**Kick-off: tethered coaxial quadcopter drone for fire brigades**

Brigades need to drop extinguishing powder on upper floors and roofs, and to stay overhead for hours. We will build a tethered coaxial quadcopter that carries four canisters. Volume is 60 a year. This is a premium product: reliability comes before cost.

**Load**
- Rated payload 50 kg.
- Four bought canisters, 11 kg each, 220 mm in diameter (224 over four fins) and 481 mm from base to lug tip. The lug is 8 × 18 mm with a 7 mm hole.
- Each drops separately, straight down, at up to 20° of tilt.
- At least 50 mm between canisters and ground.
- Take-off mass at most 110 kg, including 9 kg of hanging tether.

**Tether and power**
- The ground station supplies 1,000 V DC, 25 A.
- The tether may pull with 1,000 N.
- Hover is continuous on tether power. If the tether fails, at least 5 minutes remain for landing.
- The ground crew can cut propulsion from a distance.

**Size and handling**
- Circle swept by the rotors at most 3.3 m; height at most 1.3 m.
- Folded, it stands in a 1.25 m square in the truck.
- One person folds and unfolds it, with at most 120 N of hand force. Nothing may drop freely when let go.
- On-board energy storage is exchanged on site with one hand tool.

**Environment**
- IP45; it works in hose spray.
- Landings at 3 g.

**Our shop**
We are a small-batch metal and plastics workshop. We cannot lay up carbon laminate. Moulds must be few and simple.

**Design reasoning**

**What has to be lifted**

The mass budget is 97 kg: canisters 44, battery 10.2, converter 5.6, and about 37 for everything else. The tether adds 9 kg. I set full thrust at 490 N per arm, 1,960 N in all, or 1.8 times the weight at 110 kg. The load cases are 490 N upward at each rotor axis, 1,000 N down at the tether, and a 3 g landing.

**Decisions**

1. **Rotors: 1,100 mm propellers, 925 mm from the centre.** They sweep 2,950 mm, and neighbouring discs clear each other by 925 × √2 − 1,100 = 208 mm. Hover is estimated at 185 A from 75 V at 97 kg, so 185 × (110/97)^1.5 = 223 A at the mass limit. The 20 kW converter gives 267 A. Propellers of 900 mm would need 223 × 1,100/900 = 273 A, too much. Filling the 3.3 m circle would allow about 1,240 mm, but raises the moment at the fold from 219 to about 270 N m, and mass is already short.

2. **The arms fold down.** The fold is 478 mm from the centre. Swung sideways toward each other, two neighbouring arms would overlap by 218 mm between rotor axes and collide. All swung the same way round, they would fit, but then pivot and latch would share the thrust moment in flight. Folded down, with the blades laid along the arms, it is about 1.11 m wide.

3. **Thrust closes the fold.** The pivot lies 39 mm below the tube's axis, so thrust presses the upper joint faces together. On the ground a sprung hook carries the arm, and a ball lock pin enters only when the hook is home. Two friction washers under 4.2 kN brake the fall: 4,200 N × 2 × 0.31 × 6.5 mm = 17 N m. The hinge halves are milled 6061. They are bonded, dowelled and pinched onto the arm.

4. **Cast roots, bought tubes.** The root changes from an 88 × 64 mm box to a 50 mm round, with leads running inside. Milling that hollow from solid would be slow, so it is investment cast in A356 and aged to T6. At the neck, 490 N × 537 mm over 5,180 mm³ gives 51 MPa against 180 MPa yield. Four pillars tie each root between two 3 mm 7075 hub plates. The outer arm is 50 × 46 mm carbon tube.

5. **One direct-drive motor, used both ways up.** At 110 kg each motor takes about 2.1 kW at 2,300 rpm, or 8.7 N m before losses, against 9 rated. Full thrust needs 5.1 kW at 3,100 rpm, 15.6 N m against 20 peak. Two 6003 bearings carry the shaft. The upper rotor pulls the shaft outward and the lower one pushes it inward, so a circlip under the lower bearing and the bell cap's hub on the upper one hold it both ways.

6. **Moulded blades with a metal eye.** A thick solid nylon root would mould with voids. Each PA6-GF30 blade instead holds a 5 mm 7075 tang and a bronze bush for an estimated pull of 4.8 kN. A spine over the tang tapers into the aerofoil at 2° a side.

7. **Converter and battery share the rail.** Full thrust takes 540 A, or 40 kW, while the tether gives 25 kW. An 18-cell, 30 Ah battery therefore carries the peaks through ideal diodes. It also holds 2.0 kWh for landing. One of 37 Ah would weigh 2.1 kg more, for landing time that the brief doesn't ask for. Two copper busbars spread the supply in the hub. The plus bar is fed through a latching contactor, which no broken lead can open in flight. A radio stop can.

8. **Canisters under the bay.** Beside the bay they would stand in the legs. Under it, four fit in two rows on a 3 mm rack plate. A 6 mm pin in three lined bushes bears each canister, so the servo only draws the pin: 85 N × 8 mm = 0.7 N m level, against 1 N m rated. A cross-shaped plate 0.5 mm over the fins stops swinging.

9. **The tether pulls on the thrust axis.** Its eye hangs from a short beam through which both rails pass. Each 20 × 3 mm rail takes 500 N. Over 621 mm, simply supported, that is 78 N m and 130 MPa in 7075 from the tether alone.

10. **Splayed tube legs.** They are 25 × 2 mm 7075 at 20°. With sliding skids, each g puts 262 N × 205 mm = 54 N m into a leg at the rail, or 70 MPa. Yield is near 7 g.

11. **Two sheltered rooms and a breathing pipe.** Gaskets close the avionics deck, and glands and sealant close the bay's cable entries and fixed seams. The bay's air openings have 0.8 mm mesh, and those above the floor also have louvres. A pipe with a membrane vent under the hub lets the barometer breathe out of the rotor wash. The flight controller floats on gel mounts at 16 Hz.

**Making 60 a year**

- Moulds and forms: a canopy form, a wax mould for the roots, and one mould for each hand of blade.
- Laser cut: hub plates, bay floor, rack, busbars, tangs, braces. These are flat, so changes cost nothing in tooling.
- Milled: hinges, clamps, controller cases, propeller clamps, release blocks. Pocket corners suit ordinary cutters.
- Turned: pillars, stator carriers, shafts, skid tees, bushes.
- Routed phenolic laminate: bay walls and lid, avionics tray.
- Printed PA12: air cowl, duct, plug shelf, static pipe.
- Bought: motor parts, controllers, converter, battery, contactor, servos, avionics, carbon tube, canisters.

**Leads through a folding arm**

- Two 10 mm² power leads and a signal pair run to each motor controller inside the arm. Loose coils in the tube give slack for the fold.
- 50 mm² cables join converter, battery, contactor and busbars.
- There are no hoses.

**Assembly and service**

1. Join anchor beam, rails, legs and skids.
2. Build the rack and bay, and bolt both to the rails.
3. Build the hub with busbars and roots; screw it to the legs, then close it with the upper plate.
4. Fit hinges and tubes, drawing the leads through with their plugs on.
5. Fit the motors, plug in through the hub's well, then close the canopy.
6. Fit propellers, the remaining bay walls, battery and canisters.

For a battery change, four screws free the door, three plugs pull out by hand and the battery slides forward.

**Check against the brief**

The model below lacks the fold springs, fuses, tether guard, canister guides, motor mesh and further weight saving called for here; all six block its release.

- Take-off mass 110 kg: **missed**. Aluminium plates, legs and roots bring the drawn aircraft to an estimated 107 kg, 116 with tether. With three canisters it is 105. The empty aircraft must lose 6 kg plus the new parts' weight; plates and drives must be reworked for it.
- Payload 50 kg: **missed** at that limit; about 38 kg remains with the full tether. Peak thrust would lift 50 kg, but at 122 kg the motors would need 8.7 × 122/110 = 9.6 N m in hover, above their rating. That needs 12 kg off plus the new parts' weight; failing that, would the buyer accept the canisters' 44 kg?
- Canister fit and separate drop when level: met; 224 mm fins at 240 mm pitch, an 8 × 18 mm lug in a 10 × 20 mm pocket, one pin and servo each.
- Release at 20°: to be tested; estimated 1.1 N m, above the servo's rating but below its 3.2 N m stall. A clear fall is **missed**: the 16 mm between fins is used up after 16 / tan 20° = 44 mm, so a canister can strike its neighbour. Smooth guides must part them.
- Ground clearance: met, 70 mm, or 64 once the skids' foam has sunk 6 mm and their tees touch the ground, against 50.
- Rotor circle and height: met, 2,950 and 1,182 mm against 3,300 and 1,300.
- Folded square: met, about 1.11 m against 1.25.
- Hand force: to be tested; (26 + 17) N m / 0.447 m = 96 N, 67 N with the springs.
- Braked fall: **missed**. Friction is below the arm's 26 N m, so a released arm still drops, but the washers take 17 N m × 1.57 = 27 J of an estimated 29 J before it meets its rubber pad. A spring at each fold must carry 13 N m, so that the washers hold the rest throughout the swing; their grip when wet is to be tested.
- Tether supply: met, 20 kW converter on a 25 kW supply.
- Tether pull: to be tested; the eye is rated at 140 kg, or 1,370 N. Full thrust leaves only 1,960 − 107 × 9.81 = 910 N, so fully loaded it would sink under 1,000 N. The buyer must say whether it has to hold height then; that would take about 9 kg off plus the new parts' weight.
- Continuous hover: **missed** at 116 kg: 8.7 × 116/110 = 9.2 N m, above the motors' 9. Once lighter, to be tested for heat; current is within the converter's rating.
- Landing reserve: to be tested; hover at 116 kg takes 16.7 × (116/110)^1.5 = 18.1 kW, and 2.0 kWh / 18.1 kW = 6.6 minutes, or 5.3 with a fifth of the charge held back.
- Remote stop: met, by radio; it opens the contactor through which both sources feed the motors.
- Battery change: met, one 2.5 mm key.
- IP45: **missed** at the motors, whose 14 × 4.5 mm bell vents let in a 1 mm wire. Vents and guard slots need 0.8 mm mesh, the 1.1 mm gap between guard and bell must shrink below 1 mm, and the cooling must then be worked out again. The rest is to be tested.
- 3 g landing: to be tested; the leg sum leaves margin on four legs, but with all the load on one skid yield is near 3.5 g.
- No carbon laminating, few moulds: met; the tube is bought, and there are four moulds and forms.
- 60 a year: to be tested in the first batch.
- Cost: not costed.

Trade-off I accept: the barometer lags by about 0.5 s. Not accepted: the motor branches have no fuses, and a short could start a fire; each needs one at the busbar to protect its 10 mm² leads. The tether touches a canister if it leans about 8° toward one and may chafe to its 1,000 V; a smooth guard on the rack must keep them apart. Blade roots need a fatigue test before the first flight, with nylon at an estimated 33 MPa at full speed.

design.py (build123d, millimetres) builds the pieces and their assembly, and ends with product, the parts list, where each made piece names the folder of its shop programs. Its other words: bodies: what moves as one, the first standing still; joins: how the copies of a body hold; joints: a tree, each at 0 in the pose drawn; stops: copies that meet at the end of a range; loops: pins that close a linkage; springs: their two ends; cables: drawn only; order: each copy with the way it comes from, and how far; show: about six seconds of the product at work; along: threaded on before the wire is fixed; yearly: how many are made in a year; spec: the ratings, loads, sizes and flows of such a product; drives: what moves each axis; tools: tool points with their payload; balances: it walks, flies, swims or balances. Part 1 of 5:

FILE: design.py
"""Tethered coaxial quadcopter with a four-canister fire rack."""

import math
from functools import cache

from build123d import *


# ---------------------------------------------------------------- main sizes
ARM_Z = 1005  # arms' axes above the floor
ROTOR_R = 925  # centre to rotor axis
FOLD_R = 478  # centre to the joint faces of the arm fold
LEAD_IN = 0.5  # chamfer at bores and spigots
DOWEL_GRIP = 0.03  # holes for m6 dowels are reamed so much under size
CLOCK_D, CLOCK_PLAY = 4, 0.05  # the dowels that set hinges and motor pods upright on an arm
CLOCK_SLOT = 5.5  # root and tube stop on a sleeve's floor, so its dowel stands in a slot this long
PITCH = {3: 0.5, 4: 0.7, 5: 0.8, 6: 1, 8: 1.25}  # ISO coarse threads
CLEAR = {3: 3.4, 4: 4.5, 5: 5.5, 6: 6.6, 8: 9}  # ISO 273 medium holes

# ---------------------------------------------------------------- hub; z from the arms' axes
HUB_HALF = 32  # inner faces of the hub plates
HUB_PLATE = 3
DECK_Z = HUB_HALF + HUB_PLATE
CANOPY_PLAN = [(77, 230), (110, 193), (199, 104), (180, 45)]  # one quarter of the rim
CANOPY_RIM, CANOPY_TOP, CANOPY_SHEET, CANOPY_WALL = -25, 104, 4, 2.8  # the sheet thins as it is drawn down
CANOPY_DOME, CANOPY_STEP, CANOPY_CORNER = 554, 10, 10  # roof radius, rise of the hood, corner radius
CANOPY_DRAFT = 3  # upright walls lean in
HOOD_LINE = [(94, -215), (88, -5), (199, 104)]  # foot of the hood's flank, front to rear
HOOD_LEAN = 50
NOTCH_R, NOTCH_PLAY, CAMERA_PLAY = 10, 1.8, 0.5
ROOT_SEAL_X, ROOT_SEAL_W, ROOT_SEAL_T = 208, 9, 3  # foam tape round each arm root, squeezed by the canopy's notch
LUG_X, LUG_Y = 63, 221  # canopy lugs
LUG_W, LUG_BACK, LUG_H, LUG_PITCH, LUG_SCREW_Z = 16, 6, 26, 8, -13
LOWER_INSET, UPPER_INSET = -3, 7  # plate edges, measured inward from the canopy's rim; the lower plate stands out past it
GASKET_OUT, GASKET_IN, GASKET_T = 3.8, 11.3, 9.5  # the canopy squeezes its width by a third
RIM_GASKET_IN = 7  # foam under the canopy's rim, which squeezes it from 9.5 to 7
WELL_W, WELL_L, WELL_R, WELL_LAND = 124, 160, 10, 14  # a hand reaches the power plugs through the well
COVER_T, COVER_GAP, WELL_GASKET_T, COVER_SPACER_D = 3, 2, 3, 6  # the spacers let the foam be squeezed by a third
COVER_SIZE = (WELL_W + 2 * WELL_LAND, WELL_L + 2 * WELL_LAND)
COVER_SCREWS = [(i * (WELL_W + WELL_LAND) / 2, j * (WELL_L + WELL_LAND) / 2) for i in (-1, 0, 1) for j in (-1, 0, 1) if i or j]
CAMERA_W, CAMERA_TOP, CAMERA_NOSE, CAMERA_BACK = 100, 8, -258, -190
CAMERA_SCREWS = [(-35, -205), (35, -205)]
LENS_PITCH, LENS_D, LENS_Z = 35, 22, -9

# ---------------------------------------------------------------- electrics in the hub
BAR_T, BAR_GAP, BAR_H, BAR_END = 3, 4, 22, 92
BAR_Z = (BAR_GAP + BAR_H) / 2
FEED_X = {"plus": -142, "minus": -104}  # main cables
FEED_Y = -8.5
BAR_POST_X, BAR_POST_W, BAR_POST_T, BAR_POST_PITCH = 82, 18, 14, 9
BAR_POST_Y = (BAR_T + BAR_POST_T) / 2
OUTLET_X = (66, 42, -30, -54)  # sockets on one face of the bars
OUTLET, OUTLET_PINS, OUTLET_PIN_D, OUTLET_L, PLUG_L, PLUG_KEY = (13, 31), 16, 6, 16, 18, 9
MAIN_D, MAIN_BEND = 13, 40  # 50 mm2 cable
LOOM_AT, LOOM_R = (-122, 30), 5.8  # way of the small cables through floor, lid and hub; seven lie on a ring, and one in its middle
LOOM_LEADS, LOOM_FLATS, FLAT_LEAD = {1: 4, 2: 3, 5: 3, 6: 4}, (0, 7, 3, 4), (4.7, 1.6)  # round leads by place, with their sizes; places and size of the servos' flat leads
FEED_GLAND, LOOM_GLAND, AERIAL_STUD, FINE_PITCH = 20, 25, 12, 1.5  # entry threads, EN 60423
GLANDS = {FEED_GLAND: (25, 27, 13.8), LOOM_GLAND: (30, 30, 17.8)}  # flats, height, bore
ENTRY_THREAD, ENTRY_PLAY, GLAND_SEAL = 10, 0.3, 8
GROMMET_HOLE, GROMMET_BORE = 20, 15
VENT_AT, PIPE_D, PIPE_FOOT, PIPE_WALL, PIPE_RIM, PIPE_PROUD = (0, 112), 13, 42, 1.5, 3, 6  # the deck breathes through a pipe and a membrane under the hub, out of the rotors' wash
AERIAL_X, AERIAL_Y, AERIAL_SPLAY, AERIAL_LEAN = 30, 205, 15, 55  # two dipoles under the hub's rear edge reach out behind the bay, in sight of the ground
AERIAL_D, AERIAL_L, AERIAL_KNEE = 10, 140, 20
DAMPERS = [(x, y) for x in (-42, 42) for y in (-112, 112)]
DAMPER_H, DAMPER_THREAD, TRAY_W, TRAY_L, TRAY_T = 18, 6, 104, 244, 2  # the tray floats at 16 Hz, half the rotors' speed in hover
TRAY_TOP = DECK_Z + DAMPER_H + TRAY_T
RADIO_Y, REGULATOR_Y, REGULATOR_X, RECEIVER_Y, CONTROLLER_Y = 155, -155, 135, 75, -10
ANTENNA_Y = 195  # two satellite antennas give the heading, whatever current flows in the busbars
BOARD_X, BOARD_W, BOARD_L, BOARD_R, BOARD_T, BOARD_LIFT = -139, 50, 104, 3, 1.6, 8
BOARD_HOLES = [(x, y) for x in (-20, 20) for y in (-47, 47)]
BOARD_DRIVES = [(17, y) for y in (38, 30, 22, 14, -14, -22, -30, -38)]  # sockets for the motor controllers
BOARD_SERVOS = [(2, y) for y in (36, 25, 14, 3)]
BOARD_CONTROL, BOARD_SUPPLY = (-17, 18), (-14, -34)
ENTRY_X, ENTRY_HALF, SEAL_LAND, SEAL_T = (-105, -90), 65, 6, 1.5  # slot for the leads to the deck, and its seal
ENTRY_ROWS = (-101, -94)
DRIVE_ENTRIES, SERVO_ENTRIES = [(ENTRY_ROWS[0], y) for _, y in BOARD_DRIVES], [(ENTRY_ROWS[1], y + 1) for _, y in BOARD_SERVOS]
ARMING_ENTRY, AUX_ENTRY, SUPPLY_ENTRY, DATA_ENTRY, CAMERA_ENTRY = (ENTRY_ROWS[0], 53), *[(ENTRY_ROWS[1], y) for y in (53, 46, 20, -46)]
AERIAL_ENTRIES = [(x, 61) for x in ENTRY_ROWS]
SEAL_HOLES = {2.3: DRIVE_ENTRIES + AERIAL_ENTRIES, 2.8: [ARMING_ENTRY, DATA_ENTRY, CAMERA_ENTRY], 3.7: [SUPPLY_ENTRY, AUX_ENTRY]}  # a little under the leads' sizes
SEAL_SLOT = (4.4, 1.3)  # grips a servo's flat lead

# ---------------------------------------------------------------- arm root; x from the centre
TUBE_D, TUBE_WALL = 50, 2
ROOT_W, ROOT_CORNER, ROOT_CROWN = 88, 10, 0.6
ROOT_START, ROOT_BLEND, ROOT_ROUND = 120, 275, 388
ROOT_WALLS = (2.5, 2.6, 3.2, 2.5)  # at the start, both ends of the blend and the tip
SPIGOT_D = TUBE_D
PILLARS = [(x, y) for x in (140, 195) for y in (-26, 26)]
PILLAR_HOLE, PILLAR_D, PILLAR_THREAD = 12.2, 12, 14
PILLAR_SEAT, PILLAR_PEG = 8, 2.5  # a peg at each end takes the shear in a reamed hole of the plate

# ---------------------------------------------------------------- arm fold; x from the joint faces
SLEEVE_D, SLEEVE_L, SLEEVE_FLOOR, SLEEVE_WAY = 56, 85, 5, 44
SLEEVE_BORE = TUBE_D + 0.25  # room for the adhesive
CLOCK_X, CLOCK_L = 40, 8  # a dowel through sleeve and tube
SLEEVE_FILLET, LUG_FILLET = 7.5, 5.5
KEEL_W, FORK_W, CREST_SLOT = 16, 30, 14.4
FRICTION_D, FRICTION_T = 16, 1  # a washer on each side of the tongue brakes the falling arm with 17 N m
FORK_SLOT, FORK_OUT = KEEL_W + 2 * FRICTION_T, 31  # the fork is wider than the pivot's shoulder is long, so that the nut squeezes it
CONE_WASHER, CONE_RISE = (14, 6.4, 1.5), 0.25  # DIN 6796 M6, pressed half flat: 4.2 kN
INNER_BLOCK, OUTER_BLOCK = 30, 40  # length of the part with crest and pivot lug
PINCH_LUG, PINCH_LOW, PINCH_Z, PINCH_X = (50, 78), -43, -36.5, (57, 71)
SLIT_W, SLIT_SAW, SLIT_CENTRE = 1.5, 63, (60, -55)
PIVOT_Z, PIVOT_D, PIVOT_L = -39, 8, 30
NOSE, NOSE_FLAT = 8, 3  # eight-sided pivot lugs
HORN_FACE, HORN_L, HORN_TIP = 5, 35, 4  # the horn under the pivot stops the fold
PAD_X, PAD_L, PAD_W, PAD_T = 30, 12, 14, -SLEEVE_D / 2 - PIVOT_Z - HORN_FACE  # on this pad
BUSH_D, BUSH_L = 10, FORK_SLOT - 0.4  # its ends carry the friction washers
FOLD_SWING = 90
CREST_FLOOR, CREST_TOP = 30, 51
LATCH_Z, CATCH_X, LATCH_X, LATCH_PIN, HOOK_PLAY = 42, -10, 16, 6, 0.2  # hook and catch pin
FOOT_X, FOOT_Z = (1, 9), CREST_FLOOR + 0.1  # with the arm folded, the lever stands on this foot
LOCK_X, LOCK_Z, LOCK_D, LOCK_HOLE, LOCK_TIP = 6.5, 36, 5, 5.1, 6  # the safety pin enters only when the hook is home
LEVER_T, LEVER_TIP, LEVER_UNDER, KNOB_X, TAB_Z, LATCH_SWING = 14, 118, 53, 103, (51.5, 54), 14
SPRING_X, SPRING_D, SPRING_WIRE, SPRING_SEAT, SEAT_DEPTH = 28, 9, 1.4, 9.5, 3
SPRING_FOOT = CREST_FLOOR - SEAT_DEPTH
SPRING_L = LEVER_UNDER + SEAT_DEPTH - SPRING_FOOT
SPRING_COILS, SPRING_FREE = 10, 36  # 54 N as fitted, 7 N at the thumb

# ---------------------------------------------------------------- motor pod; x from the rotor axis, z from the tube's axis
TUBE_END = 30
TUBE_L = ROTOR_R + TUBE_END - FOLD_R - SLEEVE_FLOOR
CLAMP_IN, CLAMP_OUT, CLAMP_HALF, CLAMP_TOP, CLAMP_GAP = -65, 55, 29, 42, 0.5
FLANGE_HALF, FLANGE_TOP, CLAMP_EAR = 32, 9, 13
CLAMP_SCREW_X, CLAMP_SCREW_Y = 30, 34
POD_DOWEL_X, POD_DOWEL_L = -60, 20  # through the clamp into the tube
CLAMP_WINDOWS = [(-55, -34, 26.5), (-26, 22, 26.5), (30, 52.5, 18)]  # from, to, half width
CLAMP_WELL, WINDOW_FLOOR, RIB_TOP, POCKET_R = (-55, 42, 26.5), 8, 28, 5.5
CASE_IN, CASE_OUT, CASE_HALF, CASE_LOW, CASE_ROOF, CASE_TOP = -105, 57.5, 31.5, 29, 58, 62
CASE_SKIRT, CASE_WALL, CASE_VENT_W, CASE_VENT_TOP = 2.4, 3.5, 7, 52
END_VENT_Y, END_VENT_W, END_VENT_TOP = 10, 4, 45
WEEP_X, WEEP_Z, WEEP_D, WEEP_DEPTH = (-19, 44), 56.5, 4, 5  # they drain the roof of a case that hangs upside down
CASE_SCREW_X, CASE_SCREW_Z = (-60, 48), 37
PHASE_X, PHASE_PITCH, PHASE_HOLE_D, PHASE_TOP, PHASE_PIN = -45, 11, 9.5, 66, (6, 10)  # the motor plugs into its controller as it is set on the case
PHASE_HOLES = [(PHASE_X, k * PHASE_PITCH) for k in (-1, 0, 1)]
PHASE_PLAY, PHASE_LEAD = 0.2, 0.8  # the sockets' bosses in their holes, and the pins' chamfer
DRIVER_END, DRIVER_UNDER, DRIVER_LEADS_Z = -26, 44, 45
CAP_D, CAP_SEAT, CAP_SPIGOT, CAP_L, CAP_BORE = 54, TUBE_D - 0.6, 6, 25, 45  # the clamps close on the tube, clear of the cap

# ---------------------------------------------------------------- motor
MOTOR_PCD, PILOT_D, PILOT_DEPTH = 50, 40, 2
NECK_D, COLLAR_D, STATOR_SHOULDER_D = 60, 64, 76
GUARD_D, GUARD_Z, GUARD_T, GUARD_SLOTS = 116, 70, 1.5, (36, 53)
STATOR_D, STATOR_BORE, STATOR_Z, STATOR_H, STATOR_SLOTS, POLES = 112, 72, 84, 18, 36, 42
WINDING_R, WINDING_HEAD = (40, 53), 5
KEY_D, KEY_L = 3, 8  # two dowels clock the stator on its carrier and the carrier on its case, so that the phase plug finds its sockets
KEY_TURN, KEY_Z, KEY_OUT, KEYWAY_DEPTH = 45, 98, 1.5, 1.8  # one stands in a spoke, and in the stator's keyway under a tooth
FOOT_DOWEL, FOOT_DOWEL_OUT = (MOTOR_PCD / 2, 0), 3  # one between two motor screws
CARRIER_TOP, CARRIER_WAY, CARRIER_POCKET, CARRIER_FLOOR, SPOKE_W = 104, 31, (20.5, 33.5), 82, 6
SHAFT_D, BEARING_D, BEARING_W = 17, 35, 10  # ball bearing 6003
BEARING_SEAT = BEARING_D - 0.02  # N7
BEARING_Z = (66, CARRIER_TOP - BEARING_W)
BEARING_GAP, BEARING_SPACER = BEARING_Z[1] - BEARING_Z[0] - BEARING_W, (22, 17.2)  # between the inner rings, so that the shaft is pressed in past the balls
SHAFT_END, SHAFT_BORE, HEAD_D, HEAD_Z, HEAD_TOP = 62.5, 11, 21, 124, 131
GROOVE_D, GROOVE_W, CLIP_T = 16.2, 1.1, 1  # DIN 471 17 x 1
SHIM_D, SHIM_T = 21, 0.3  # chosen at assembly to take up the end play
GROOVE_Z = BEARING_Z[0] - SHIM_T
BELL_D, BELL_LOW, BELL_SEAM, BELL_TOP, BELL_CHAMFER = 124, 72, 116, 128, 3
RING_BORE, RING_LEDGE, MAGNET_BORE, MAGNET_Z, MAGNET_H = 121, 118, 113.2, 83, 20
MAGNET_SEAT, MAGNET_SEAT_H = 119, 22  # the ring is thicker behind the magnets, where it carries their flux
BELL_SPIGOT, BELL_INSIDE, BELL_PLATE, BELL_BOSS, BELL_HUB = 4, 117, 2, 48, 22
BELL_RIBS, BELL_RIB_W, VENTS, VENT_W, VENT_TOP = 6, 3, 12, 14, 120.5

# ---------------------------------------------------------------- propeller; the blades lie along y
PROP_SCREWS = [(x, y) for x in (-8, 8) for y in (-17, 17)]
BLADE_R, BASE_W, BASE_TOP, BASE_SEAT, BASE_SINK = 46, 30, 147, 135, 9.5
WASHER_D, WASHER_T, BLADE_ROOT_T, BLADE_ROOT_R, BLADE_TAIL_R, BLADE_SPINE = 26, 1.5, 14, 14, 5, 110
BLADE_Z = BASE_TOP + WASHER_T + BLADE_ROOT_T / 2
WAVE_D, WAVE_T = 16, 1  # a wave washer, 2 high when free, sets the blade's friction
BRIDGE_Z = BASE_TOP + 2 * WASHER_T + BLADE_ROOT_T + WAVE_T
BRIDGE_W, BRIDGE_T, BRIDGE_RISE, BRIDGE_ARCH, BRIDGE_CROWN, SPACER_L = 26, 6, 4, 30, 38, 20
SHOULDER_Z = BRIDGE_Z + BRIDGE_T - PIVOT_L
TANG_T, TANG_COVER, TANG_EYE, TANG_STEADY = 5, 3, 11, (80, 2.5)  # the metal eye in a blade's root, with a bush as long as the root is thick; the mould's pins hold them
BUSH_GRIP, BUSH_PLAY = 0.04, 0.03  # bronze bushes in their eyes and on their screws
TANG_KEYS, TANG_KEY = (14, 23, 32), 4
BLADE_CAMBER = 0.04
BLADE_RAMP = 2
BLADE_ROWS = [  # from the pivot, leading edge, trailing edge, pitch angle, thickness
    (4, 9, -9, 0, 4.5), (20, 17, -18, 3, 5), (40, 33, -40, 8, 5.6), (65, 44, -56, 11.5, 6), (100, 47, -61, 13.5, 6),
    (150, 45, -59, 13.5, 5.8), (220, 39, -51, 13, 5.3), (300, 32, -41, 12, 4.7), (380, 25, -30, 11, 4), (450, 18, -21, 10, 3.4), (504, 13, -15, 9, 3)]
BLADE_SWING = {"upper": (-119.4, 134.9), "lower": (-124.9, 134.9)}  # until a blade meets the clamp

# ---------------------------------------------------------------- landing gear; z along a leg, down from the hub
LEG_X, LEG_Y, LEG_SPLAY, LEG_D, LEG_WALL, LEG_FIT = 171, 81, 20, 25, 2, 25.1
SKID_D, SKID_WALL, SKID_FIT, SKID_HALF = 20, 2.5, 20.1, 335
FOAM_D, FOAM_FROM, FOAM_L = 48, 98, 232
SKID_CAP_D, SKID_CAP_OUT, SKID_CAP_SKIRT, SKID_CAP_GRIP = 32, 10, 4.5, 0.3
RAIL_Z, RAIL_WALL = 587, 3
LEG_RUN = (ARM_Z - DECK_Z - FOAM_D / 2) / math.cos(math.radians(LEG_SPLAY))
RAIL_RUN = (ARM_Z - DECK_Z - RAIL_Z) / math.cos(math.radians(LEG_SPLAY))
SKID_X = LEG_X + LEG_RUN * math.sin(math.radians(LEG_SPLAY))
RAIL_X = LEG_X + RAIL_RUN * math.sin(math.radians(LEG_SPLAY))
SOCKET_D, SOCKET_L, SOCKET_FLOOR, SOCKET_SHOULDER, SOCKET_BOLT = 32, 55, 9, 15, 40
SOCKET_FLANGE, SOCKET_W = (-30, 17), 52
SOCKET_SCREWS, SOCKET_THREAD = [(-20, 0), (3, -20), (3, 20)], 12
TEE_D, TEE_NOSE, TEE_FLOOR, TEE_TOP, TEE_BOLT = 31, 16, 14, 42, 30
RAIL_TEE_D, RAIL_TEE_NOSE, RAIL_TEE_FLOOR, RAIL_TEE_TOP = 33, 26, 22, 50
BRACE_RUNS, BRACE_OFFSET, BRACE_T, BRACE_L, BRACE_H = (215, 601), 28.5, 3, 200, 88
BRACE_PITCH, BRACE_RAIL, BRACE_BAR, BRACE_BAY = 74, 13, 6, 104
RING_D, RING_T, STALK_W, EAR_W, EAR_END, EAR_SCREW, RING_SLIT = 31, 10, 12, 16, 23.5, 19.5, 3
SADDLE_X, SADDLE_L, SADDLE_W, SADDLE_H, SADDLE_BOLT = 145, 20, 44, 16, 15
BEAM, BEAM_WALL, BEAM_HALF, BEAM_REACH = 30, 2, 105, 20  # both rails pass through the beam, which takes the tether on the thrust axis; a socket reaches its nut from above

# ---------------------------------------------------------------- power bay
BAY_W, BAY_L, BAY_TOP, PANEL_T, FLOOR_T, DIVIDER_T = 340, 406, 886, 2, 2, 3
FLOOR_Z = RAIL_Z + SADDLE_H
WALL_LOW, WALL_TOP = FLOOR_Z + FLOOR_T, BAY_TOP - PANEL_T
WALL_Z, WALL_H = (WALL_LOW + WALL_TOP) / 2, WALL_TOP - WALL_LOW
POST = 10
POST_X, POST_Y, MID_X = BAY_W / 2 - PANEL_T - POST / 2, BAY_L / 2 - PANEL_T - POST / 2, 40
POSTS = [(x, y) for x in (MID_X, -POST_X, POST_X) for y in (-POST_Y, POST_Y)] + [(-POST_X, 0), (POST_X, 0)]
SIDE_SCREW, END_SCREW = 110, 95  # above and below the walls' middle
DOOR_FROM, HATCH = 33, (46, 157, 865)  # battery opening: from, to, top
DOOR_T, DOOR_LAP, DOOR_GASKET_T, DOOR_GAP, DOOR_SPACER_D = 4, 3, 3, 2, 7  # the door laps the floor's edge; spacers let its foam be squeezed by a third
HANDLE_X, HANDLE_Z, HANDLE_W, HANDLE_OUT, HANDLE_T = 102, 832, 104, 34, 8
COWL_X, COWL_Y, COWL_H, COWL_SLOPE, COWL_WALL = (28, 100), (-188, -100), 50, 28, 2
LOUVRE_PITCH, LOUVRE_DEPTH, LOUVRE_T = 12, 8, 1.5  # slats behind the air openings shed a jet of water
SCREEN_T, SCREEN_LAP = 0.5, 6  # mesh behind every air opening
INTAKE = (71, -142, 44, 66)  # opening under the cowl
DIVIDER_X = MID_X - POST / 2 - DIVIDER_T
CONVERTER, CONVERTER_Y, CONVERTER_FEET = (106, 270, 232), 40, 8
CONVERTER_X = DIVIDER_X - CONVERTER_FEET - CONVERTER[0] / 2
CONVERTER_LUGS = [(y, z) for y in (-127, 127) for z in (-106, 106)]
OUTLET_SLOTS, OUTLET_SLOT = 6, (8, 200, 16)  # air slots in the rear panel: width, height, pitch
BATTERY, BATTERY_X = (108, 330, 196), 101.5
BATTERY_PLUG_X, BATTERY_PLUG_Y = {"data": 109, "minus": 129, "plus": 145}, -150
BATTERY_PIN, DATA_PIN, BATTERY_LEAD = 10, 8, 23  # the plugs' pins, and the height of their leads
PIN_DEPTH, PARK_Y, PARK_PLAY = 12, -100, 0.5  # while the battery is changed, its plugs stand in pockets of a shelf over it
SHELF_X, SHELF_Y, SHELF_Z, SHELF_T, SHELF_DEEP = (DIVIDER_X + DIVIDER_T, 156), (-118, 30), 817, 2, 13.5
SHELF_BACK, SHELF_BACK_Y, SHELF_BACK_H, SHELF_SCREWS = 4, (-90, -64), 62, [(y, 872) for y in (-55, 15)]  # a spanner reaches their nuts over the converter
CHOCK_L, CHOCK_PITCH, CHOCK_PLAY = 96, 70, 0.5  # the battery stands between a chock on the floor and one on the door
CHOCK_Y = BATTERY[1] / 2 + CHOCK_PLAY + POST / 2
FOOT_NECK, FOOT_W, FOOT_T, SLIDE_PLAY = 36, 52, 4, 0.5  # its T-shaped foot slides under the lips of two guides
SLIDE_W, SLIDE_H, SLIDE_LEAD, SLIDE_SCREWS = 18, 10, (16, 5), (-140, 0, 140)
SLIDE_X, SLIDE_LIP = FOOT_NECK / 2 + SLIDE_PLAY, (FOOT_W - FOOT_NECK) / 2
FLOOR_VENTS, FLOOR_VENT_L = [side * y for side in (-1, 1) for y in range(24, 105, 16)], 90  # air inlets and drains under the converter
DUCT_WALL, DUCT_GAP = 2, 2
CONTACTOR_AT, CONTACTOR_FEET, FUSE_AT, FUSE_FEET = (-132, -148), 34, (-34, -185), 20
POWER_AT, POWER_FEET = (CONVERTER_X, -145), 40  # the power module, which the floor cools
SWITCHER_AT, SWITCHER_FEET = (-125, 150), 20  # the contactor's driver
STOP_AT, REMOTE_AT, STOP_HOLE = (-125, 780), (-125, 840), 22.5  # 22 mm panel button and the radio stop's receiver
TETHER_AT, TETHER_HOLE = (-125, 660), 24

# ---------------------------------------------------------------- rack
RACK_W, RACK_L, RACK_T = 380, 470, 3
RACK_Z = RAIL_Z - SADDLE_H - RACK_T
RACK_WINDOWS = [(0, 140, 70, 110), (0, -140, 70, 110), (135, 0, 70, 90), (-135, 0, 70, 90), (0, 0, 70, 70)]  # the anchor eye hangs through the last
CAN_X, CAN_Y, CAN_D, CAN_LOW, CAN_SHOULDER, CAN_NECK = 125, 120, 220, 70, 312, 378
CAN_TAIL_Z, CAN_TAIL_D, FIN_R, FIN_DROP, FIN_PROUD = 410, 58, 112, 60, 4
CAN_LUG, CAN_EYE = (8, 18), 7  # thickness and width of its lug, and the hole
BLOCK_X, BLOCK_Y, BLOCK_H = (-19, 14), (-16, 22), 34
POCKET, POCKET_DEPTH, POCKET_CORNER, POCKET_FLARE = (10, 20), 19, 3.2, 3.5  # it finds the lug and holds its hole within 1 of the pin
BLOCK_SCREWS, SWAY_SCREWS = [(-11, -7), (5, 14)], [(-13, -10), (9, 17)]
SWAY_R, SWAY_TIP, SWAY_ROOT, SWAY_T, SWAY_PLAY = 80, 12, 16, 4, 0.5  # a cross over the fins keeps a canister from swinging
PIN_DROP, PIN_D, PIN_L, PIN_POINT, PIN_CLEAR = 25, 6, 45, (3, 2), 0.3  # the point's length and tip; drawn back, it stands clear of the pocket
PIN_BUSH = (8, 6)  # outside and length
GUIDE_Y, GUIDE_HOLE, GUIDE_D, GUIDE_L = 15, 4.3, 4, 40
CRANK, CRANK_SWING = 8, 180  # shut, the crank stands at dead centre; the head of an M3 screw is its pin
STROKE = 2 * CRANK
YOKE_T, YOKE_Y, YOKE_TOP, YOKE_H, YOKE_SLOT = 17, (-10, 20), 17.5, 14, (5.9, 3.5)
YOKE_X = BLOCK_X[0] - YOKE_T + 5  # the slot
SERVO_X, SERVO_Y = YOKE_X - CRANK, -CRANK / 2  # the crank pulls within 4 of the pin's line
PIN_TIP = STROKE - POCKET[0] / 2 - PIN_CLEAR
PIN_BUSHES = (BLOCK_X[0], -POCKET[0] / 2 - PIN_BUSH[1], POCKET[0] / 2)
SERVO_CASE, SERVO_MID, SERVO_EARS = (40.4, 20), -10.1, [(-34.85, -5), (14.65, 5)]  # standard servo

MIN, MID, MAX = Align.MIN, Align.CENTER, Align.MAX
UP, DOWN = (MID, MID, MIN), (MID, MID, MAX)


# ================================================================ features that recur
def facing(origin, way):
    """A place whose z points along way."""
    return Plane(origin=origin, z_dir=way).location


def drilled(d, depth):
    Cylinder(d / 2, depth, align=DOWN, mode=Mode.SUBTRACT)


def bored(d, depth):
    """A bore with its lead-in."""
    drilled(d, depth)
    Cone(d / 2, d / 2 + LEAD_IN, LEAD_IN, align=DOWN, mode=Mode.SUBTRACT)


def core_depth(d, depth):
    return depth + 3 * PITCH[d]


def tapped(d, depth):
    """A blind thread, with the tap drill's run-out under it."""
    drilled(d, depth)
    drilled(d - PITCH[d], core_depth(d, depth))


def pad(x, y, radius=0, mode=Mode.ADD):
    """A rectangle between two x and two y."""
    with Locations((sum(x) / 2, sum(y) / 2)):
        if radius:
            RectangleRounded(abs(x[1] - x[0]), abs(y[1] - y[0]), radius, mode=mode)
        else:
            Rectangle(abs(x[1] - x[0]), abs(y[1] - y[0]), mode=mode)


def both(half):
    return (-half, half)


def holes(points, d):
    with Locations(*points):
        Circle(d / 2, mode=Mode.SUBTRACT)


def outline(points):
    """A closed outline; a third number at a corner is its radius."""
    with BuildSketch(mode=Mode.PRIVATE) as shape:
        with BuildLine():
            Polyline([p[:2] for p in points], close=True)
        make_face()
        for p in points:
            if len(p) > 2:
                fillet(shape.vertices().sort_by_distance((*p[:2], 0))[0], p[2])
    face = shape.face()
    return face if face.normal_at().Z > 0 else -face


def turned(points):
    """A body of revolution about z, from (radius, z) corners."""
    revolve(Plane.XZ * outline(points), Axis.Z)


def four_quarters(quarter):
    right = [(x, -y) for x, y in quarter] + quarter[::-1]
    return right + [(-x, -y) for x, y in right]


def spun(point, degrees):
    c, s = math.cos(math.radians(degrees)), math.sin(math.radians(degrees))
    return (c * point[0] - s * point[1], s * point[0] + c * point[1])


def tan(degrees):
    return math.tan(math.radians(degrees))


def tube(d, wall, length):
    with BuildPart() as part:
        Cylinder(d / 2, length, align=UP)
        Cylinder(d / 2 - wall, length, align=UP, mode=Mode.SUBTRACT)
    return part.part


ARM_ANGLES = (45, 135, 225, 315)
PILLAR_HOLES = [spun(p, a) for a in ARM_ANGLES for p in PILLARS]
SOCKET_HOLES = [(side * (LEG_X + x), end * LEG_Y + y) for side in (1, -1) for end in (-1, 1) for x, y in SOCKET_SCREWS]
LUG_HOLES = [(x + dx, y) for x in both(LUG_X) for y in both(LUG_Y) for dx in both(LUG_PITCH / 2)]
BAR_POST_HOLES = [(x + dx, BAR_POST_Y) for x in both(BAR_POST_X) for dx in both(BAR_POST_PITCH / 2)]
FEED_WAYS = [(x, FEED_Y) for x in FEED_X.values()]
AERIAL_HOLES = [(x, AERIAL_Y) for x in both(AERIAL_X)]
BOARD_FEET = [(BOARD_X + x, y) for x, y in BOARD_HOLES]
MOTOR_SCREWS = [spun((MOTOR_PCD / 2, 0), a) for a in ARM_ANGLES]
SADDLE_HOLES = [(x, y + dy) for x in both(SADDLE_X) for y in both(LEG_Y) for dy in both(SADDLE_BOLT)]
CANS = [(CAN_X, CAN_Y, 0), (-CAN_X, CAN_Y, 180), (-CAN_X, -CAN_Y, 180), (CAN_X, -CAN_Y, 0)]
CONTACTOR_HOLES = [(CONTACTOR_AT[0], CONTACTOR_AT[1] + y) for y in both(CONTACTOR_FEET)]
CHOCK_HOLES = [(BATTERY_X + x, CHOCK_Y) for x in both(CHOCK_PITCH / 2)]
DOOR_CHOCK_HOLES = [(x, -END_SCREW) for x, _ in CHOCK_HOLES]
SLIDE_HOLES = [(BATTERY_X + x, y) for x in both(SLIDE_X + (SLIDE_LIP + SLIDE_W) / 2) for y in SLIDE_SCREWS]
SWITCHER_HOLES = [(SWITCHER_AT[0] + x, SWITCHER_AT[1]) for x in both(SWITCHER_FEET)]
FUSE_HOLES = [(FUSE_AT[0] + x, FUSE_AT[1]) for x in both(FUSE_FEET)]
POWER_HOLES = [(POWER_AT[0] + x, POWER_AT[1]) for x in both(POWER_FEET)]
SHELF_HOLES = [(y, z - WALL_Z) for y, z in SHELF_SCREWS]
HANDLE_HOLES = [(HANDLE_X + x, HANDLE_Z - WALL_Z) for x in both((HANDLE_W - HANDLE_T) / 2)]


def at_cans(points):
    return [(x + spun(p, a)[0], y + spun(p, a)[1]) for x, y, a in CANS for p in points]


BLOCK_HOLES = at_cans(BLOCK_SCREWS)
SERVO_HOLES = at_cans([(SERVO_X + x, SERVO_Y - y) for x, y in SERVO_EARS])


# ================================================================ hub
def hub_plan(inset, corner):
    """The canopy's rim, set in by inset."""
    with BuildSketch(mode=Mode.PRIVATE) as plan:
        add(outline(four_quarters(CANOPY_PLAN)))
        if inset:
            offset(amount=-inset, kind=Kind.INTERSECTION)
        if corner:
            fillet(plan.vertices(), corner)
    return plan.face()


def hood_flank(a, b, inset):
    """The plane of the hood's flank between two points of its foot; its normal points out."""
    radius = CANOPY_DOME - CANOPY_STEP
    a, b = (Vector(x, y, CANOPY_TOP - CANOPY_DOME + math.sqrt(radius**2 - x * x - y * y)) for x, y in (a, b))
    along = (b - a).normalized()
    out = along.cross(Vector(0, 0, 1)).normalized()
    normal = out * math.cos(math.radians(HOOD_LEAN)) + out.cross(along) * math.sin(math.radians(HOOD_LEAN))
    return Plane(origin=a - normal * inset, x_dir=along, z_dir=normal)


def canopy_form(inset, low):
    """The canopy as a solid body, inset under its skin, from height low."""
    centre = Location((0, 0, CANOPY_TOP - CANOPY_DOME), (0, 90, 0))
    spread = (CANOPY_RIM - low) * tan(CANOPY_DRAFT)
    with BuildPart() as shoulder:
        Box(800, 800, 400)
        for a, b in zip(HOOD_LINE, HOOD_LINE[1:]):
            split(bisect_by=hood_flank(a, b, inset), keep=Keep.TOP)
        split(bisect_by=Plane.YZ, keep=Keep.TOP)
        with Locations(centre):
            Sphere(CANOPY_DOME - CANOPY_STEP - inset, mode=Mode.SUBTRACT)
    with BuildPart() as form:
        extrude(Pos(0, 0, low) * hub_plan(inset - spread, CANOPY_CORNER), CANOPY_TOP - low + 5, taper=CANOPY_DRAFT)
        with Locations(centre):
            Sphere(CANOPY_DOME - inset, mode=Mode.INTERSECT)
        add([shoulder.part, shoulder.part.mirror(Plane.YZ)], mode=Mode.SUBTRACT)
    return form.part


def canopy_screw(x, y):
    """Where a canopy screw's head bears, square to the wall."""
    wall = CANOPY_PLAN[0][1] - (LUG_SCREW_Z - CANOPY_RIM) * tan(CANOPY_DRAFT)
    return (x, math.copysign(wall, y), LUG_SCREW_Z), (0, math.copysign(1, y), tan(CANOPY_DRAFT))


CANOPY_SCREWS = [canopy_screw(x, y) for x in both(LUG_X) for y in both(LUG_Y)]
CANOPY_NOTCHES = [*((a, ROOT_W + 2 * ROOT_CROWN, HUB_HALF, NOTCH_PLAY) for a in ARM_ANGLES), (270, CAMERA_W, CAMERA_TOP, CAMERA_PLAY)]  # way, width, top, play


@cache
def make_canopy():
    outside, room = canopy_form(0, CANOPY_RIM), canopy_form(CANOPY_WALL, CANOPY_RIM - 5)
    with BuildPart() as canopy:
        add(outside)
        add(room, mode=Mode.SUBTRACT)
        for way, width, top, play in CANOPY_NOTCHES:
            with BuildSketch(Plane.YZ.rotated((0, 0, way))):
                pad(both(width / 2 + play), (2 * CANOPY_RIM, top + play), NOTCH_R + play)
            extrude(amount=FOLD_R, mode=Mode.SUBTRACT)
        with Locations(*[facing(*screw) * Pos(0, 0, 1) for screw in CANOPY_SCREWS]):
            drilled(CLEAR[4], 2 * CANOPY_WALL + 1)
    return canopy.part


@cache
def make_canopy_gasket():  # seals the avionics deck
    with BuildPart() as gasket:
        with BuildSketch():
            add(hub_plan(GASKET_OUT, CANOPY_CORNER))
            add(hub_plan(GASKET_IN, CANOPY_CORNER), mode=Mode.SUBTRACT)
        extrude(amount=GASKET_T)
    return gasket.part


def rim_gasket(near):
    """The length of foam between two notches of the canopy that lies nearest a point."""
    with BuildPart() as gasket:
        with BuildSketch(mode=Mode.PRIVATE) as band:
            add(hub_plan(LOWER_INSET, CANOPY_CORNER))
            add(hub_plan(RIM_GASKET_IN, CANOPY_CORNER), mode=Mode.SUBTRACT)
            for way, width, *_ in CANOPY_NOTCHES:
                Rectangle(FOLD_R, width - 1, rotation=way, align=(MIN, MID), mode=Mode.SUBTRACT)
            for x in both(LUG_X):
                for end in (-1, 1):
                    pad((x - LUG_W / 2, x + LUG_W / 2), (0, end * (LUG_Y + lug_face(0))), mode=Mode.SUBTRACT)
        extrude(band.faces().sort_by_distance((*near, 0))[0], GASKET_T, dir=(0, 0, 1))
    return gasket.part


@cache
def make_side_gasket():  # sealant fills the corners under the arm roots and the camera
    return rim_gasket((FOLD_R, 0))


@cache
def make_rear_gasket():
    return rim_gasket((0, FOLD_R))


@cache
def make_front_gasket():
    return rim_gasket((LUG_X, -FOLD_R))


def lug_face(z):
    """The inside of the canopy's end wall, from a lug's screws, z above the lower plate."""
    return CANOPY_PLAN[0][1] - CANOPY_WALL - LUG_Y - (z - HUB_HALF - CANOPY_RIM) * tan(CANOPY_DRAFT)


LUG_THREAD_Z = LUG_SCREW_Z + HUB_HALF - CANOPY_WALL * tan(CANOPY_DRAFT)
LUG_THREAD = ((0, lug_face(LUG_THREAD_Z), LUG_THREAD_Z), (0, 1, tan(CANOPY_DRAFT)))


@cache
def make_canopy_lug():
    with BuildPart() as lug:
        extrude(Plane.YZ * outline([(-LUG_BACK, 0), (lug_face(0), 0), (lug_face(LUG_H), LUG_H), (-LUG_BACK, LUG_H)]), LUG_W / 2, both=True)
        with Locations(*[facing((x, 0, 0), (0, 0, -1)) for x in both(LUG_PITCH / 2)]):
            tapped(4, 10)
        with Locations(facing(*LUG_THREAD)):
            drilled(4, LUG_W)
    return lug.part


LOWER_PLATE_HOLES = {PILLAR_SEAT: PILLAR_HOLES, CLEAR[5]: SOCKET_HOLES, CLEAR[4]: LUG_HOLES + BAR_POST_HOLES + CAMERA_SCREWS}
UPPER_PLATE_HOLES = {PILLAR_SEAT: PILLAR_HOLES, CLEAR[4]: DAMPERS, CLEAR[3]: BOARD_FEET}


@cache
def make_lower_plate():
    with BuildPart() as plate:
        with BuildSketch():
            add(hub_plan(LOWER_INSET, CANOPY_CORNER))
            holes(FEED_WAYS, FEED_GLAND + ENTRY_PLAY)
            holes([LOOM_AT, VENT_AT], LOOM_GLAND + ENTRY_PLAY)
            holes(AERIAL_HOLES, AERIAL_STUD + ENTRY_PLAY)
            for d, points in LOWER_PLATE_HOLES.items():
                holes(points, d)
        extrude(amount=HUB_PLATE)
    return plate.part


@cache
def make_upper_plate():
    with BuildPart() as plate:
        with BuildSketch():
            add(hub_plan(UPPER_INSET, CANOPY_CORNER))
            RectangleRounded(WELL_W, WELL_L, WELL_R, mode=Mode.SUBTRACT)
            pad(ENTRY_X, both(ENTRY_HALF), 3, Mode.SUBTRACT)
            holes(COVER_SCREWS, 3)
            holes([VENT_AT], PIPE_D + 2 * ENTRY_PLAY)
            for d, points in UPPER_PLATE_HOLES.items():
                holes(points, d)
        extrude(amount=HUB_PLATE)
    return plate.part


@cache
def make_well_cover():
    with BuildPart() as cover:
        with BuildSketch():
            RectangleRounded(*COVER_SIZE, WELL_R)
            holes(COVER_SCREWS, CLEAR[3])
        extrude(amount=COVER_T)
    return cover.part


@cache
def make_well_gasket():
    with BuildPart() as gasket:
        with BuildSketch():
            RectangleRounded(*COVER_SIZE, WELL_R)
            RectangleRounded(WELL_W, WELL_L, WELL_R, mode=Mode.SUBTRACT)
            holes(COVER_SCREWS, COVER_SPACER_D)
        extrude(amount=WELL_GASKET_T)
    return gasket.part


@cache
def make_lead_seal():  # a knife slit to each hole lets the leads in with their plugs on, and sealant shuts it
    with BuildPart() as seal:
        with BuildSketch():
            pad((ENTRY_X[0] - SEAL_LAND, ENTRY_X[1] + SEAL_LAND), both(ENTRY_HALF + SEAL_LAND), SEAL_LAND)
            for d, points in SEAL_HOLES.items():
                holes(points, d)
            with Locations(*SERVO_ENTRIES):
                SlotOverall(*SEAL_SLOT, rotation=45, mode=Mode.SUBTRACT)
        extrude(amount=SEAL_T)
    return seal.part


@cache
def make_static_pipe():  # its foot covers the vent's nut, and its collar is sealed to the upper plate
    foot, neck, top = PIPE_FOOT / 2, PIPE_D / 2, HUB_HALF + DECK_Z + PIPE_PROUD
    collar = [(neck, 2 * HUB_HALF - PIPE_WALL - PIPE_RIM), (neck + PIPE_RIM, 2 * HUB_HALF - PIPE_WALL), (neck + PIPE_RIM, 2 * HUB_HALF), (neck, 2 * HUB_HALF)]
    outside = [(foot + PIPE_RIM, 0), (foot + PIPE_RIM, PIPE_WALL), (foot, PIPE_WALL), (foot, ENTRY_THREAD), (neck, HUB_HALF), *collar, (neck, top - 1), (neck - LEAD_IN, top)]
    inside = [(neck - PIPE_WALL, top), (neck - PIPE_WALL, HUB_HALF - LEAD_IN), (foot - PIPE_WALL, ENTRY_THREAD - LEAD_IN), (foot - PIPE_WALL, 0)]
    with BuildPart() as pipe:
        turned(outside + inside)
    return pipe.part


@cache
def make_avionics_tray():
    with BuildPart() as tray:
        with BuildSketch():
            RectangleRounded(TRAY_W, TRAY_L, 10)
            with Locations(*[(x, 0) for x in both(TRAY_W / 2 + 5)]):
                SlotOverall(TRAY_L - 60, 40, rotation=90, mode=Mode.SUBTRACT)  # room for the leads
            holes(DAMPERS, CLEAR[4])
        extrude(amount=TRAY_T)
    return tray.part


def busbar(pole):
    """Lies flat; x as in the hub, y from the bar's middle, upward in the hub."""
    with BuildPart() as bar:
        with BuildSketch():
            pad((FEED_X[pole] - BAR_H / 2, BAR_END), both(BAR_H / 2), 2)
            holes([(FEED_X[pole], 0)], CLEAR[8])
            holes([(x, 0) for x in both(BAR_POST_X)], CLEAR[4])
            inward = BAR_Z - OUTLET_PINS / 2
            holes([(side * x, -inward if pole == "plus" else inward) for x in OUTLET_X for side in (1, -1)], OUTLET_PIN_D + 0.1)
        extrude(amount=BAR_T)
    return bar.part


@cache
def make_plus_busbar():
    return busbar("plus")


@cache
def make_minus_busbar():
    return busbar("minus")


@cache
def make_busbar_post():
    with BuildPart() as post:
        Box(BAR_POST_W, BAR_POST_T, HUB_HALF + BAR_Z + BAR_H / 2, align=UP)
        with Locations(*[facing((x, 0, 0), (0, 0, -1)) for x in both(BAR_POST_PITCH / 2)]):
            tapped(4, 10)
        with Locations(*[facing((0, -BAR_POST_T / 2, HUB_HALF + z), (0, -1, 0)) for z in both(BAR_Z)]):
            drilled(4, BAR_POST_T)
    return post.part


@cache
def make_signal_board():
    with BuildPart() as board:
        with BuildSketch():
            RectangleRounded(BOARD_W, BOARD_L, BOARD_R)
            holes(BOARD_HOLES, 3.2)
        extrude(amount=BOARD_T)
    return board.part


# ================================================================ arm
def root_section(x, wall, blend):
    """Eight arcs across the root at x: the box section at blend 0, the round spigot at 1."""
    w, h, r, round_r = ROOT_W / 2 - wall, HUB_HALF - wall, ROOT_CORNER - wall, SPIGOT_D / 2 - wall
    slant = r * (1 - math.sqrt(0.5))
    box = [(w + ROOT_CROWN, 0), (w, h - r), (w - slant, h - slant), (w - r, h), (0, h)]
    disc = [spun((round_r, 0), a) for a in (0, 22.5, 45, 67.5, 90)]
    quarter = [(p[0] + (q[0] - p[0]) * blend, p[1] + (q[1] - p[1]) * blend) for p, q in zip(box, disc)]
    upper = quarter + [(-y, z) for y, z in quarter[-2:0:-1]]
    ring = [Vector(x, y, z) for y, z in upper + [(-y, -z) for y, z in upper]]
    sides = [(ring[k - 1], ring[k], ring[k + 1]) for k in range(0, 16, 2)]
    return Wire([Edge.make_line(a, c) if ((a + c) / 2 - b).length < 1e-6 else Edge.make_three_point_arc(a, b, c) for a, b, c in sides])


def root_body(walls, past=0):
    """The root's outside, or the room inside its walls; past: how far it runs on beyond both ends."""
    steps = [k / 6 for k in range(7)]
    blend = [root_section(ROOT_BLEND + (ROOT_ROUND - ROOT_BLEND) * t, walls[1] + (walls[2] - walls[1]) * t, (t + t * t * (3 - 2 * t)) / 2) for t in steps]
    with BuildPart() as body:
        add(Solid.make_loft([root_section(ROOT_START - past, walls[0], 0), blend[0]], ruled=True))
        add(Solid.make_loft(blend))
        with Locations(facing((ROOT_ROUND, 0, 0), (1, 0, 0))):
            length, near, far = FOLD_R - SLEEVE_FLOOR - ROOT_ROUND + past, SPIGOT_D / 2 - walls[2], SPIGOT_D / 2 - walls[3]
            Cylinder(near, length, align=UP) if near == far else Cone(near, far, length, align=UP)
    return body.part


@cache
def make_arm_root():
    """The casting is solution treated and aged to T6 (yield 180 MPa or more); then both flats are milled, and spigot and end are turned."""
    outside, room = root_body((0, 0, 0, 0)), root_body(ROOT_WALLS, 1)
    with BuildPart() as root:
        add(outside)
        chamfer(root.faces().sort_by(Axis.X)[-1].edges(), LEAD_IN)
        add(room, mode=Mode.SUBTRACT)
        with Locations(*[(x, y, HUB_HALF) for x, y in PILLARS]):
            drilled(PILLAR_HOLE, 2 * HUB_HALF)
        with BuildSketch(Plane.XZ.offset(-SPIGOT_D / 2)):
            with Locations((FOLD_R - CLOCK_X, 0)):
                SlotOverall(CLOCK_SLOT, CLOCK_D + CLOCK_PLAY)
        extrude(amount=CLOCK_L, mode=Mode.SUBTRACT)
    return root.part


PEG_R, PILLAR_END = PILLAR_SEAT / 2 - 0.02, HUB_HALF + PILLAR_PEG
PILLAR_OUTSIDE = [(PEG_R - 0.3, PILLAR_END), (PEG_R, PILLAR_END - 0.3), (PEG_R, HUB_HALF), (PILLAR_D / 2 - 0.3, HUB_HALF), (PILLAR_D / 2, HUB_HALF - 0.3)]


@cache
def make_pillar():
    with BuildPart() as pillar:
        turned([(0, PILLAR_END), *PILLAR_OUTSIDE, *[(r, -z) for r, z in PILLAR_OUTSIDE[::-1]], (0, -PILLAR_END)])
        with Locations(*[facing((0, 0, z), (0, 0, z)) for z in both(PILLAR_END)]):
            tapped(5, PILLAR_THREAD)
    return pillar.part

def sleeve_section(keel, low, crest=0):
    """Across the fold's sleeve: the round, a keel below and a crest above."""
    with BuildSketch(mode=Mode.PRIVATE) as section:
        Circle(SLEEVE_D / 2)
        pad(both(keel / 2), (low, 0))
        if crest:
            pad(both(crest / 2), (0, CREST_TOP))
        fillet([v for v in section.vertices() if abs(math.hypot(v.X, v.Y) - SLEEVE_D / 2) < 1e-3 and abs(v.Y) > 1], SLEEVE_FILLET)
    return Plane.YZ * section.face()


def sleeve_side(way, crest, lug):
    """A sleeve from the side; way: toward its open end; lug: the pivot lug's corners, from the sleeve down and round to its nose."""
    r, (near, far) = SLEEVE_D / 2, PINCH_LUG
    nose = [(-NOSE, PIVOT_Z - NOSE_FLAT), (-NOSE, PIVOT_Z + NOSE_FLAT), (-NOSE_FLAT, PIVOT_Z + NOSE), (0, PIVOT_Z + NOSE)]
    points = [(0, CREST_TOP), (crest[0], CREST_TOP, 3), (crest[1], r, LUG_FILLET), (SLEEVE_L, r), (SLEEVE_L, -r), (far + 1, -r, LUG_FILLET), (far, PINCH_LOW, 2),
              (near, PINCH_LOW, 2), (near - 2, -r, LUG_FILLET), *lug, *nose]
    return Plane.XZ * outline([(way * p[0], *p[1:]) for p in points])


def sleeve_holes(way):
    """Tube seat, cable way, slit, pinch screws and dowel."""
    with Locations(facing((way * SLEEVE_L, 0, 0), (way, 0, 0))):
        bored(SLEEVE_BORE, SLEEVE_L - SLEEVE_FLOOR)
    with Locations(facing((0, 0, 0), (-way, 0, 0))):
        bored(SLEEVE_WAY, SLEEVE_FLOOR)
    slit = Pos(way * SLIT_CENTRE[0], SLIT_CENTRE[1]) * outline([(0, 0), (way * SLEEVE_L, 0), (way * SLEEVE_L, SLIT_SAW / 2), (0, SLIT_SAW / 2)])
    extrude(Plane.XZ * slit, SLIT_W / 2, both=True, mode=Mode.SUBTRACT)
    with Locations(facing((way * SLIT_CENTRE[0], 0, SLIT_CENTRE[1]), (0, 1, 0))):
        Cylinder(SLIT_SAW / 2, SLIT_W, mode=Mode.SUBTRACT)
    with Locations(*[facing((way * x, KEEL_W / 2, PINCH_Z), (0, 1, 0)) for x in PINCH_X]):
        drilled(4, KEEL_W)
        drilled(CLEAR[4], KEEL_W / 2)
    with Locations(facing((way * CLOCK_X, SLEEVE_D / 2, 0), (0, 1, 0))):
        drilled(CLOCK_D - DOWEL_GRIP, CLOCK_L)


def cross_hole(x, z, d, width):
    with Locations(facing((x, 0, z), (0, 1, 0))):
        Cylinder(d / 2, width, mode=Mode.SUBTRACT)


FORK_END, HORN_LOW = 25, PIVOT_Z - HORN_L


def inner_hinge_views():
    """Across the sleeve, across crest and fork, and from the side."""
    low = PIVOT_Z - NOSE
    fork = [(FORK_END, -SLEEVE_D / 2, LUG_FILLET), (14, low), (-NOSE_FLAT, low)]
    return sleeve_section(KEEL_W, PINCH_LOW), sleeve_section(FORK_OUT, low, FORK_W), sleeve_side(-1, (18, 24), fork)


def outer_hinge_views():
    """Across the sleeve, across crest and tongue, and from the side."""
    tongue = [(22, -SLEEVE_D / 2, LUG_FILLET), (9, PIVOT_Z - NOSE, LUG_FILLET), (HORN_TIP - HORN_FACE, HORN_LOW, 1), (-HORN_FACE, HORN_LOW, 1),
              (-HORN_FACE, PIVOT_Z - NOSE_FLAT - NOSE + HORN_FACE, LUG_FILLET)]
    return sleeve_section(KEEL_W, PINCH_LOW), sleeve_section(KEEL_W, HORN_LOW, FORK_W), sleeve_side(1, (28, 35), tongue)


@cache
def make_inner_hinge():
    sleeve, block, side = inner_hinge_views()
    with BuildPart() as hinge:
        extrude(sleeve, SLEEVE_L, dir=(-1, 0, 0))
        extrude(block, INNER_BLOCK, dir=(-1, 0, 0))
        with Locations((0, 0, PIVOT_Z)):
            Box(2 * NOSE, FORK_OUT, 2 * NOSE)
        extrude(side, SLEEVE_D, both=True, mode=Mode.INTERSECT)
        sleeve_holes(-1)
        with Locations((0, 0, -SLEEVE_D / 2)):  # the horn swings through the fork
            Box(2 * INNER_BLOCK, FORK_SLOT, SLEEVE_D, align=DOWN, mode=Mode.SUBTRACT)
        with Locations((0, 0, CREST_FLOOR)):
            Box(2 * INNER_BLOCK, CREST_SLOT, CREST_TOP, align=UP, mode=Mode.SUBTRACT)
        cross_hole(0, PIVOT_Z, PIVOT_D, FORK_OUT)
        cross_hole(CATCH_X, LATCH_Z, LATCH_PIN - DOWEL_GRIP, FORK_W)
    return hinge.part


@cache
def make_outer_hinge():
    sleeve, block, side = outer_hinge_views()
    with BuildPart() as hinge:
        extrude(sleeve, SLEEVE_L, dir=(1, 0, 0))
        extrude(block, OUTER_BLOCK, dir=(1, 0, 0))
        with Locations((0, 0, PIVOT_Z + NOSE)):
            Box(2 * NOSE, KEEL_W, NOSE + HORN_L, align=DOWN)
        extrude(side, SLEEVE_D, both=True, mode=Mode.INTERSECT)
        sleeve_holes(1)
        with Locations((0, 0, CREST_FLOOR)):
            Box(2 * OUTER_BLOCK, CREST_SLOT, CREST_TOP, align=UP, mode=Mode.SUBTRACT)
        with Locations((SPRING_X, 0, CREST_FLOOR)):
            drilled(SPRING_SEAT, SEAT_DEPTH)
        cross_hole(0, PIVOT_Z, BUSH_D, FORK_W)
        cross_hole(LATCH_X, LATCH_Z, LATCH_PIN - DOWEL_GRIP, FORK_W)
        cross_hole(LOCK_X, LOCK_Z, LOCK_HOLE, FORK_W)
    return hinge.part


@cache
def make_fold_pad():
    with BuildPart() as cushion:
        with BuildSketch():
            RectangleRounded(PAD_L, PAD_W, 2)
        extrude(amount=PAD_T)
    return cushion.part


def pressed_bush(eye, length):
    with BuildPart() as bush:
        Cylinder((eye + BUSH_GRIP) / 2, length)
        chamfer(bush.edges().filter_by(GeomType.CIRCLE), 0.3)
        Cylinder((PIVOT_D + BUSH_PLAY) / 2, length, mode=Mode.SUBTRACT)
    return bush.part


@cache
def make_pivot_bush():
    return pressed_bush(BUSH_D, BUSH_L)


@cache
def make_latch_lever():
    """Lies flat: x as on the arm, y up. The knob under its tip meets the tube when the hook is clear."""
    finger, throat, boss = CATCH_X - LATCH_PIN / 2 - HOOK_PLAY, LATCH_Z + LATCH_PIN / 2, 7
    knob_z = LATCH_Z + ((KNOB_X - LATCH_X) * math.sin(math.radians(LATCH_SWING)) + TUBE_D / 2 - LATCH_Z) / math.cos(math.radians(LATCH_SWING))
    hook = [(-14, LEVER_UNDER + 10, 3), (finger - 13, LATCH_Z + 4.5, 2), (finger - 2, LATCH_Z - 2.5), (finger, LATCH_Z - 2.5), (finger, throat, 2.1)]
    foot = [(FOOT_X[0], throat, 2.1), (FOOT_X[0], FOOT_Z), (FOOT_X[1], FOOT_Z), (LATCH_X + boss, LATCH_Z - boss, 5), (LATCH_X + boss, LEVER_UNDER, 2.1)]
    knob = [(KNOB_X - 8, LEVER_UNDER, 2.1), (KNOB_X - 6, knob_z), (KNOB_X, knob_z)]
    tab = [(KNOB_X + 1, TAB_Z[0], 2.1), (LEVER_TIP, TAB_Z[0]), (LEVER_TIP, TAB_Z[1], 1), (KNOB_X + 3, TAB_Z[1], 2.1), (KNOB_X - 1, LEVER_UNDER + 4, 2)]
    with BuildPart() as lever:
        extrude(outline(hook + foot + knob + tab), LEVER_T / 2, both=True)
        for x, y, d in ((LATCH_X, LATCH_Z, LATCH_PIN + 0.1), (LOCK_X, LOCK_Z, LOCK_HOLE)):
            with Locations((x, y)):
                Cylinder(d / 2, LEVER_T, mode=Mode.SUBTRACT)
        with Locations(facing((SPRING_X, LEVER_UNDER - 3, 0), (0, -1, 0))):
            drilled(SPRING_SEAT, SEAT_DEPTH + 3)
    return lever.part


@cache
def make_latch_spring():
    return tube(SPRING_D, SPRING_WIRE, SPRING_L)


# ================================================================ motor pod
@cache
def make_tube_clamp():
    with BuildPart() as clamp:
        with BuildSketch(Plane.XY.offset(CLAMP_GAP)) as flange:
            pad((CLAMP_IN, CLAMP_OUT), both(FLANGE_HALF), 4)
            with GridLocations(2 * CLAMP_SCREW_X, 2 * CLAMP_SCREW_Y, 2, 2):
                Circle(CLAMP_EAR / 2)
            fillet([v for v in flange.vertices() if abs(abs(v.Y) - FLANGE_HALF) < 1e-3 and abs(v.X) < CLAMP_SCREW_X + CLAMP_EAR], POCKET_R)
        extrude(amount=FLANGE_TOP - CLAMP_GAP)
        with BuildSketch(Plane.XY.offset(CLAMP_GAP)):
            pad((CLAMP_IN, CLAMP_OUT), both(CLAMP_HALF), 4)
        extrude(amount=CLAMP_TOP - CLAMP_GAP)
        for floor, pockets in ((RIB_TOP, [CLAMP_WELL]), (WINDOW_FLOOR, CLAMP_WINDOWS)):
            with BuildSketch(Plane.XY.offset(floor)):
                for near, far, half in pockets:
                    pad((near, far), both(half), POCKET_R)
            extrude(amount=CLAMP_TOP, mode=Mode.SUBTRACT)
        Cylinder(TUBE_D / 2, 4 * CLAMP_OUT, rotation=(0, 90, 0), mode=Mode.SUBTRACT)
        for side, d in ((1, CLEAR[5]), (-1, 5)):  # two screws come from above and two from below
            with Locations(*[(x, side * CLAMP_SCREW_Y, FLANGE_TOP) for x in both(CLAMP_SCREW_X)]):
                drilled(d, FLANGE_TOP)
        with Locations(*[facing((x, y, CASE_SCREW_Z), (0, y, 0)) for x in CASE_SCREW_X for y in both(CLAMP_HALF)]):
            tapped(5, 12)
        with Locations((POD_DOWEL_X, 0, CLAMP_TOP)):
            drilled(CLOCK_D - DOWEL_GRIP, POD_DOWEL_L)
    return clamp.part
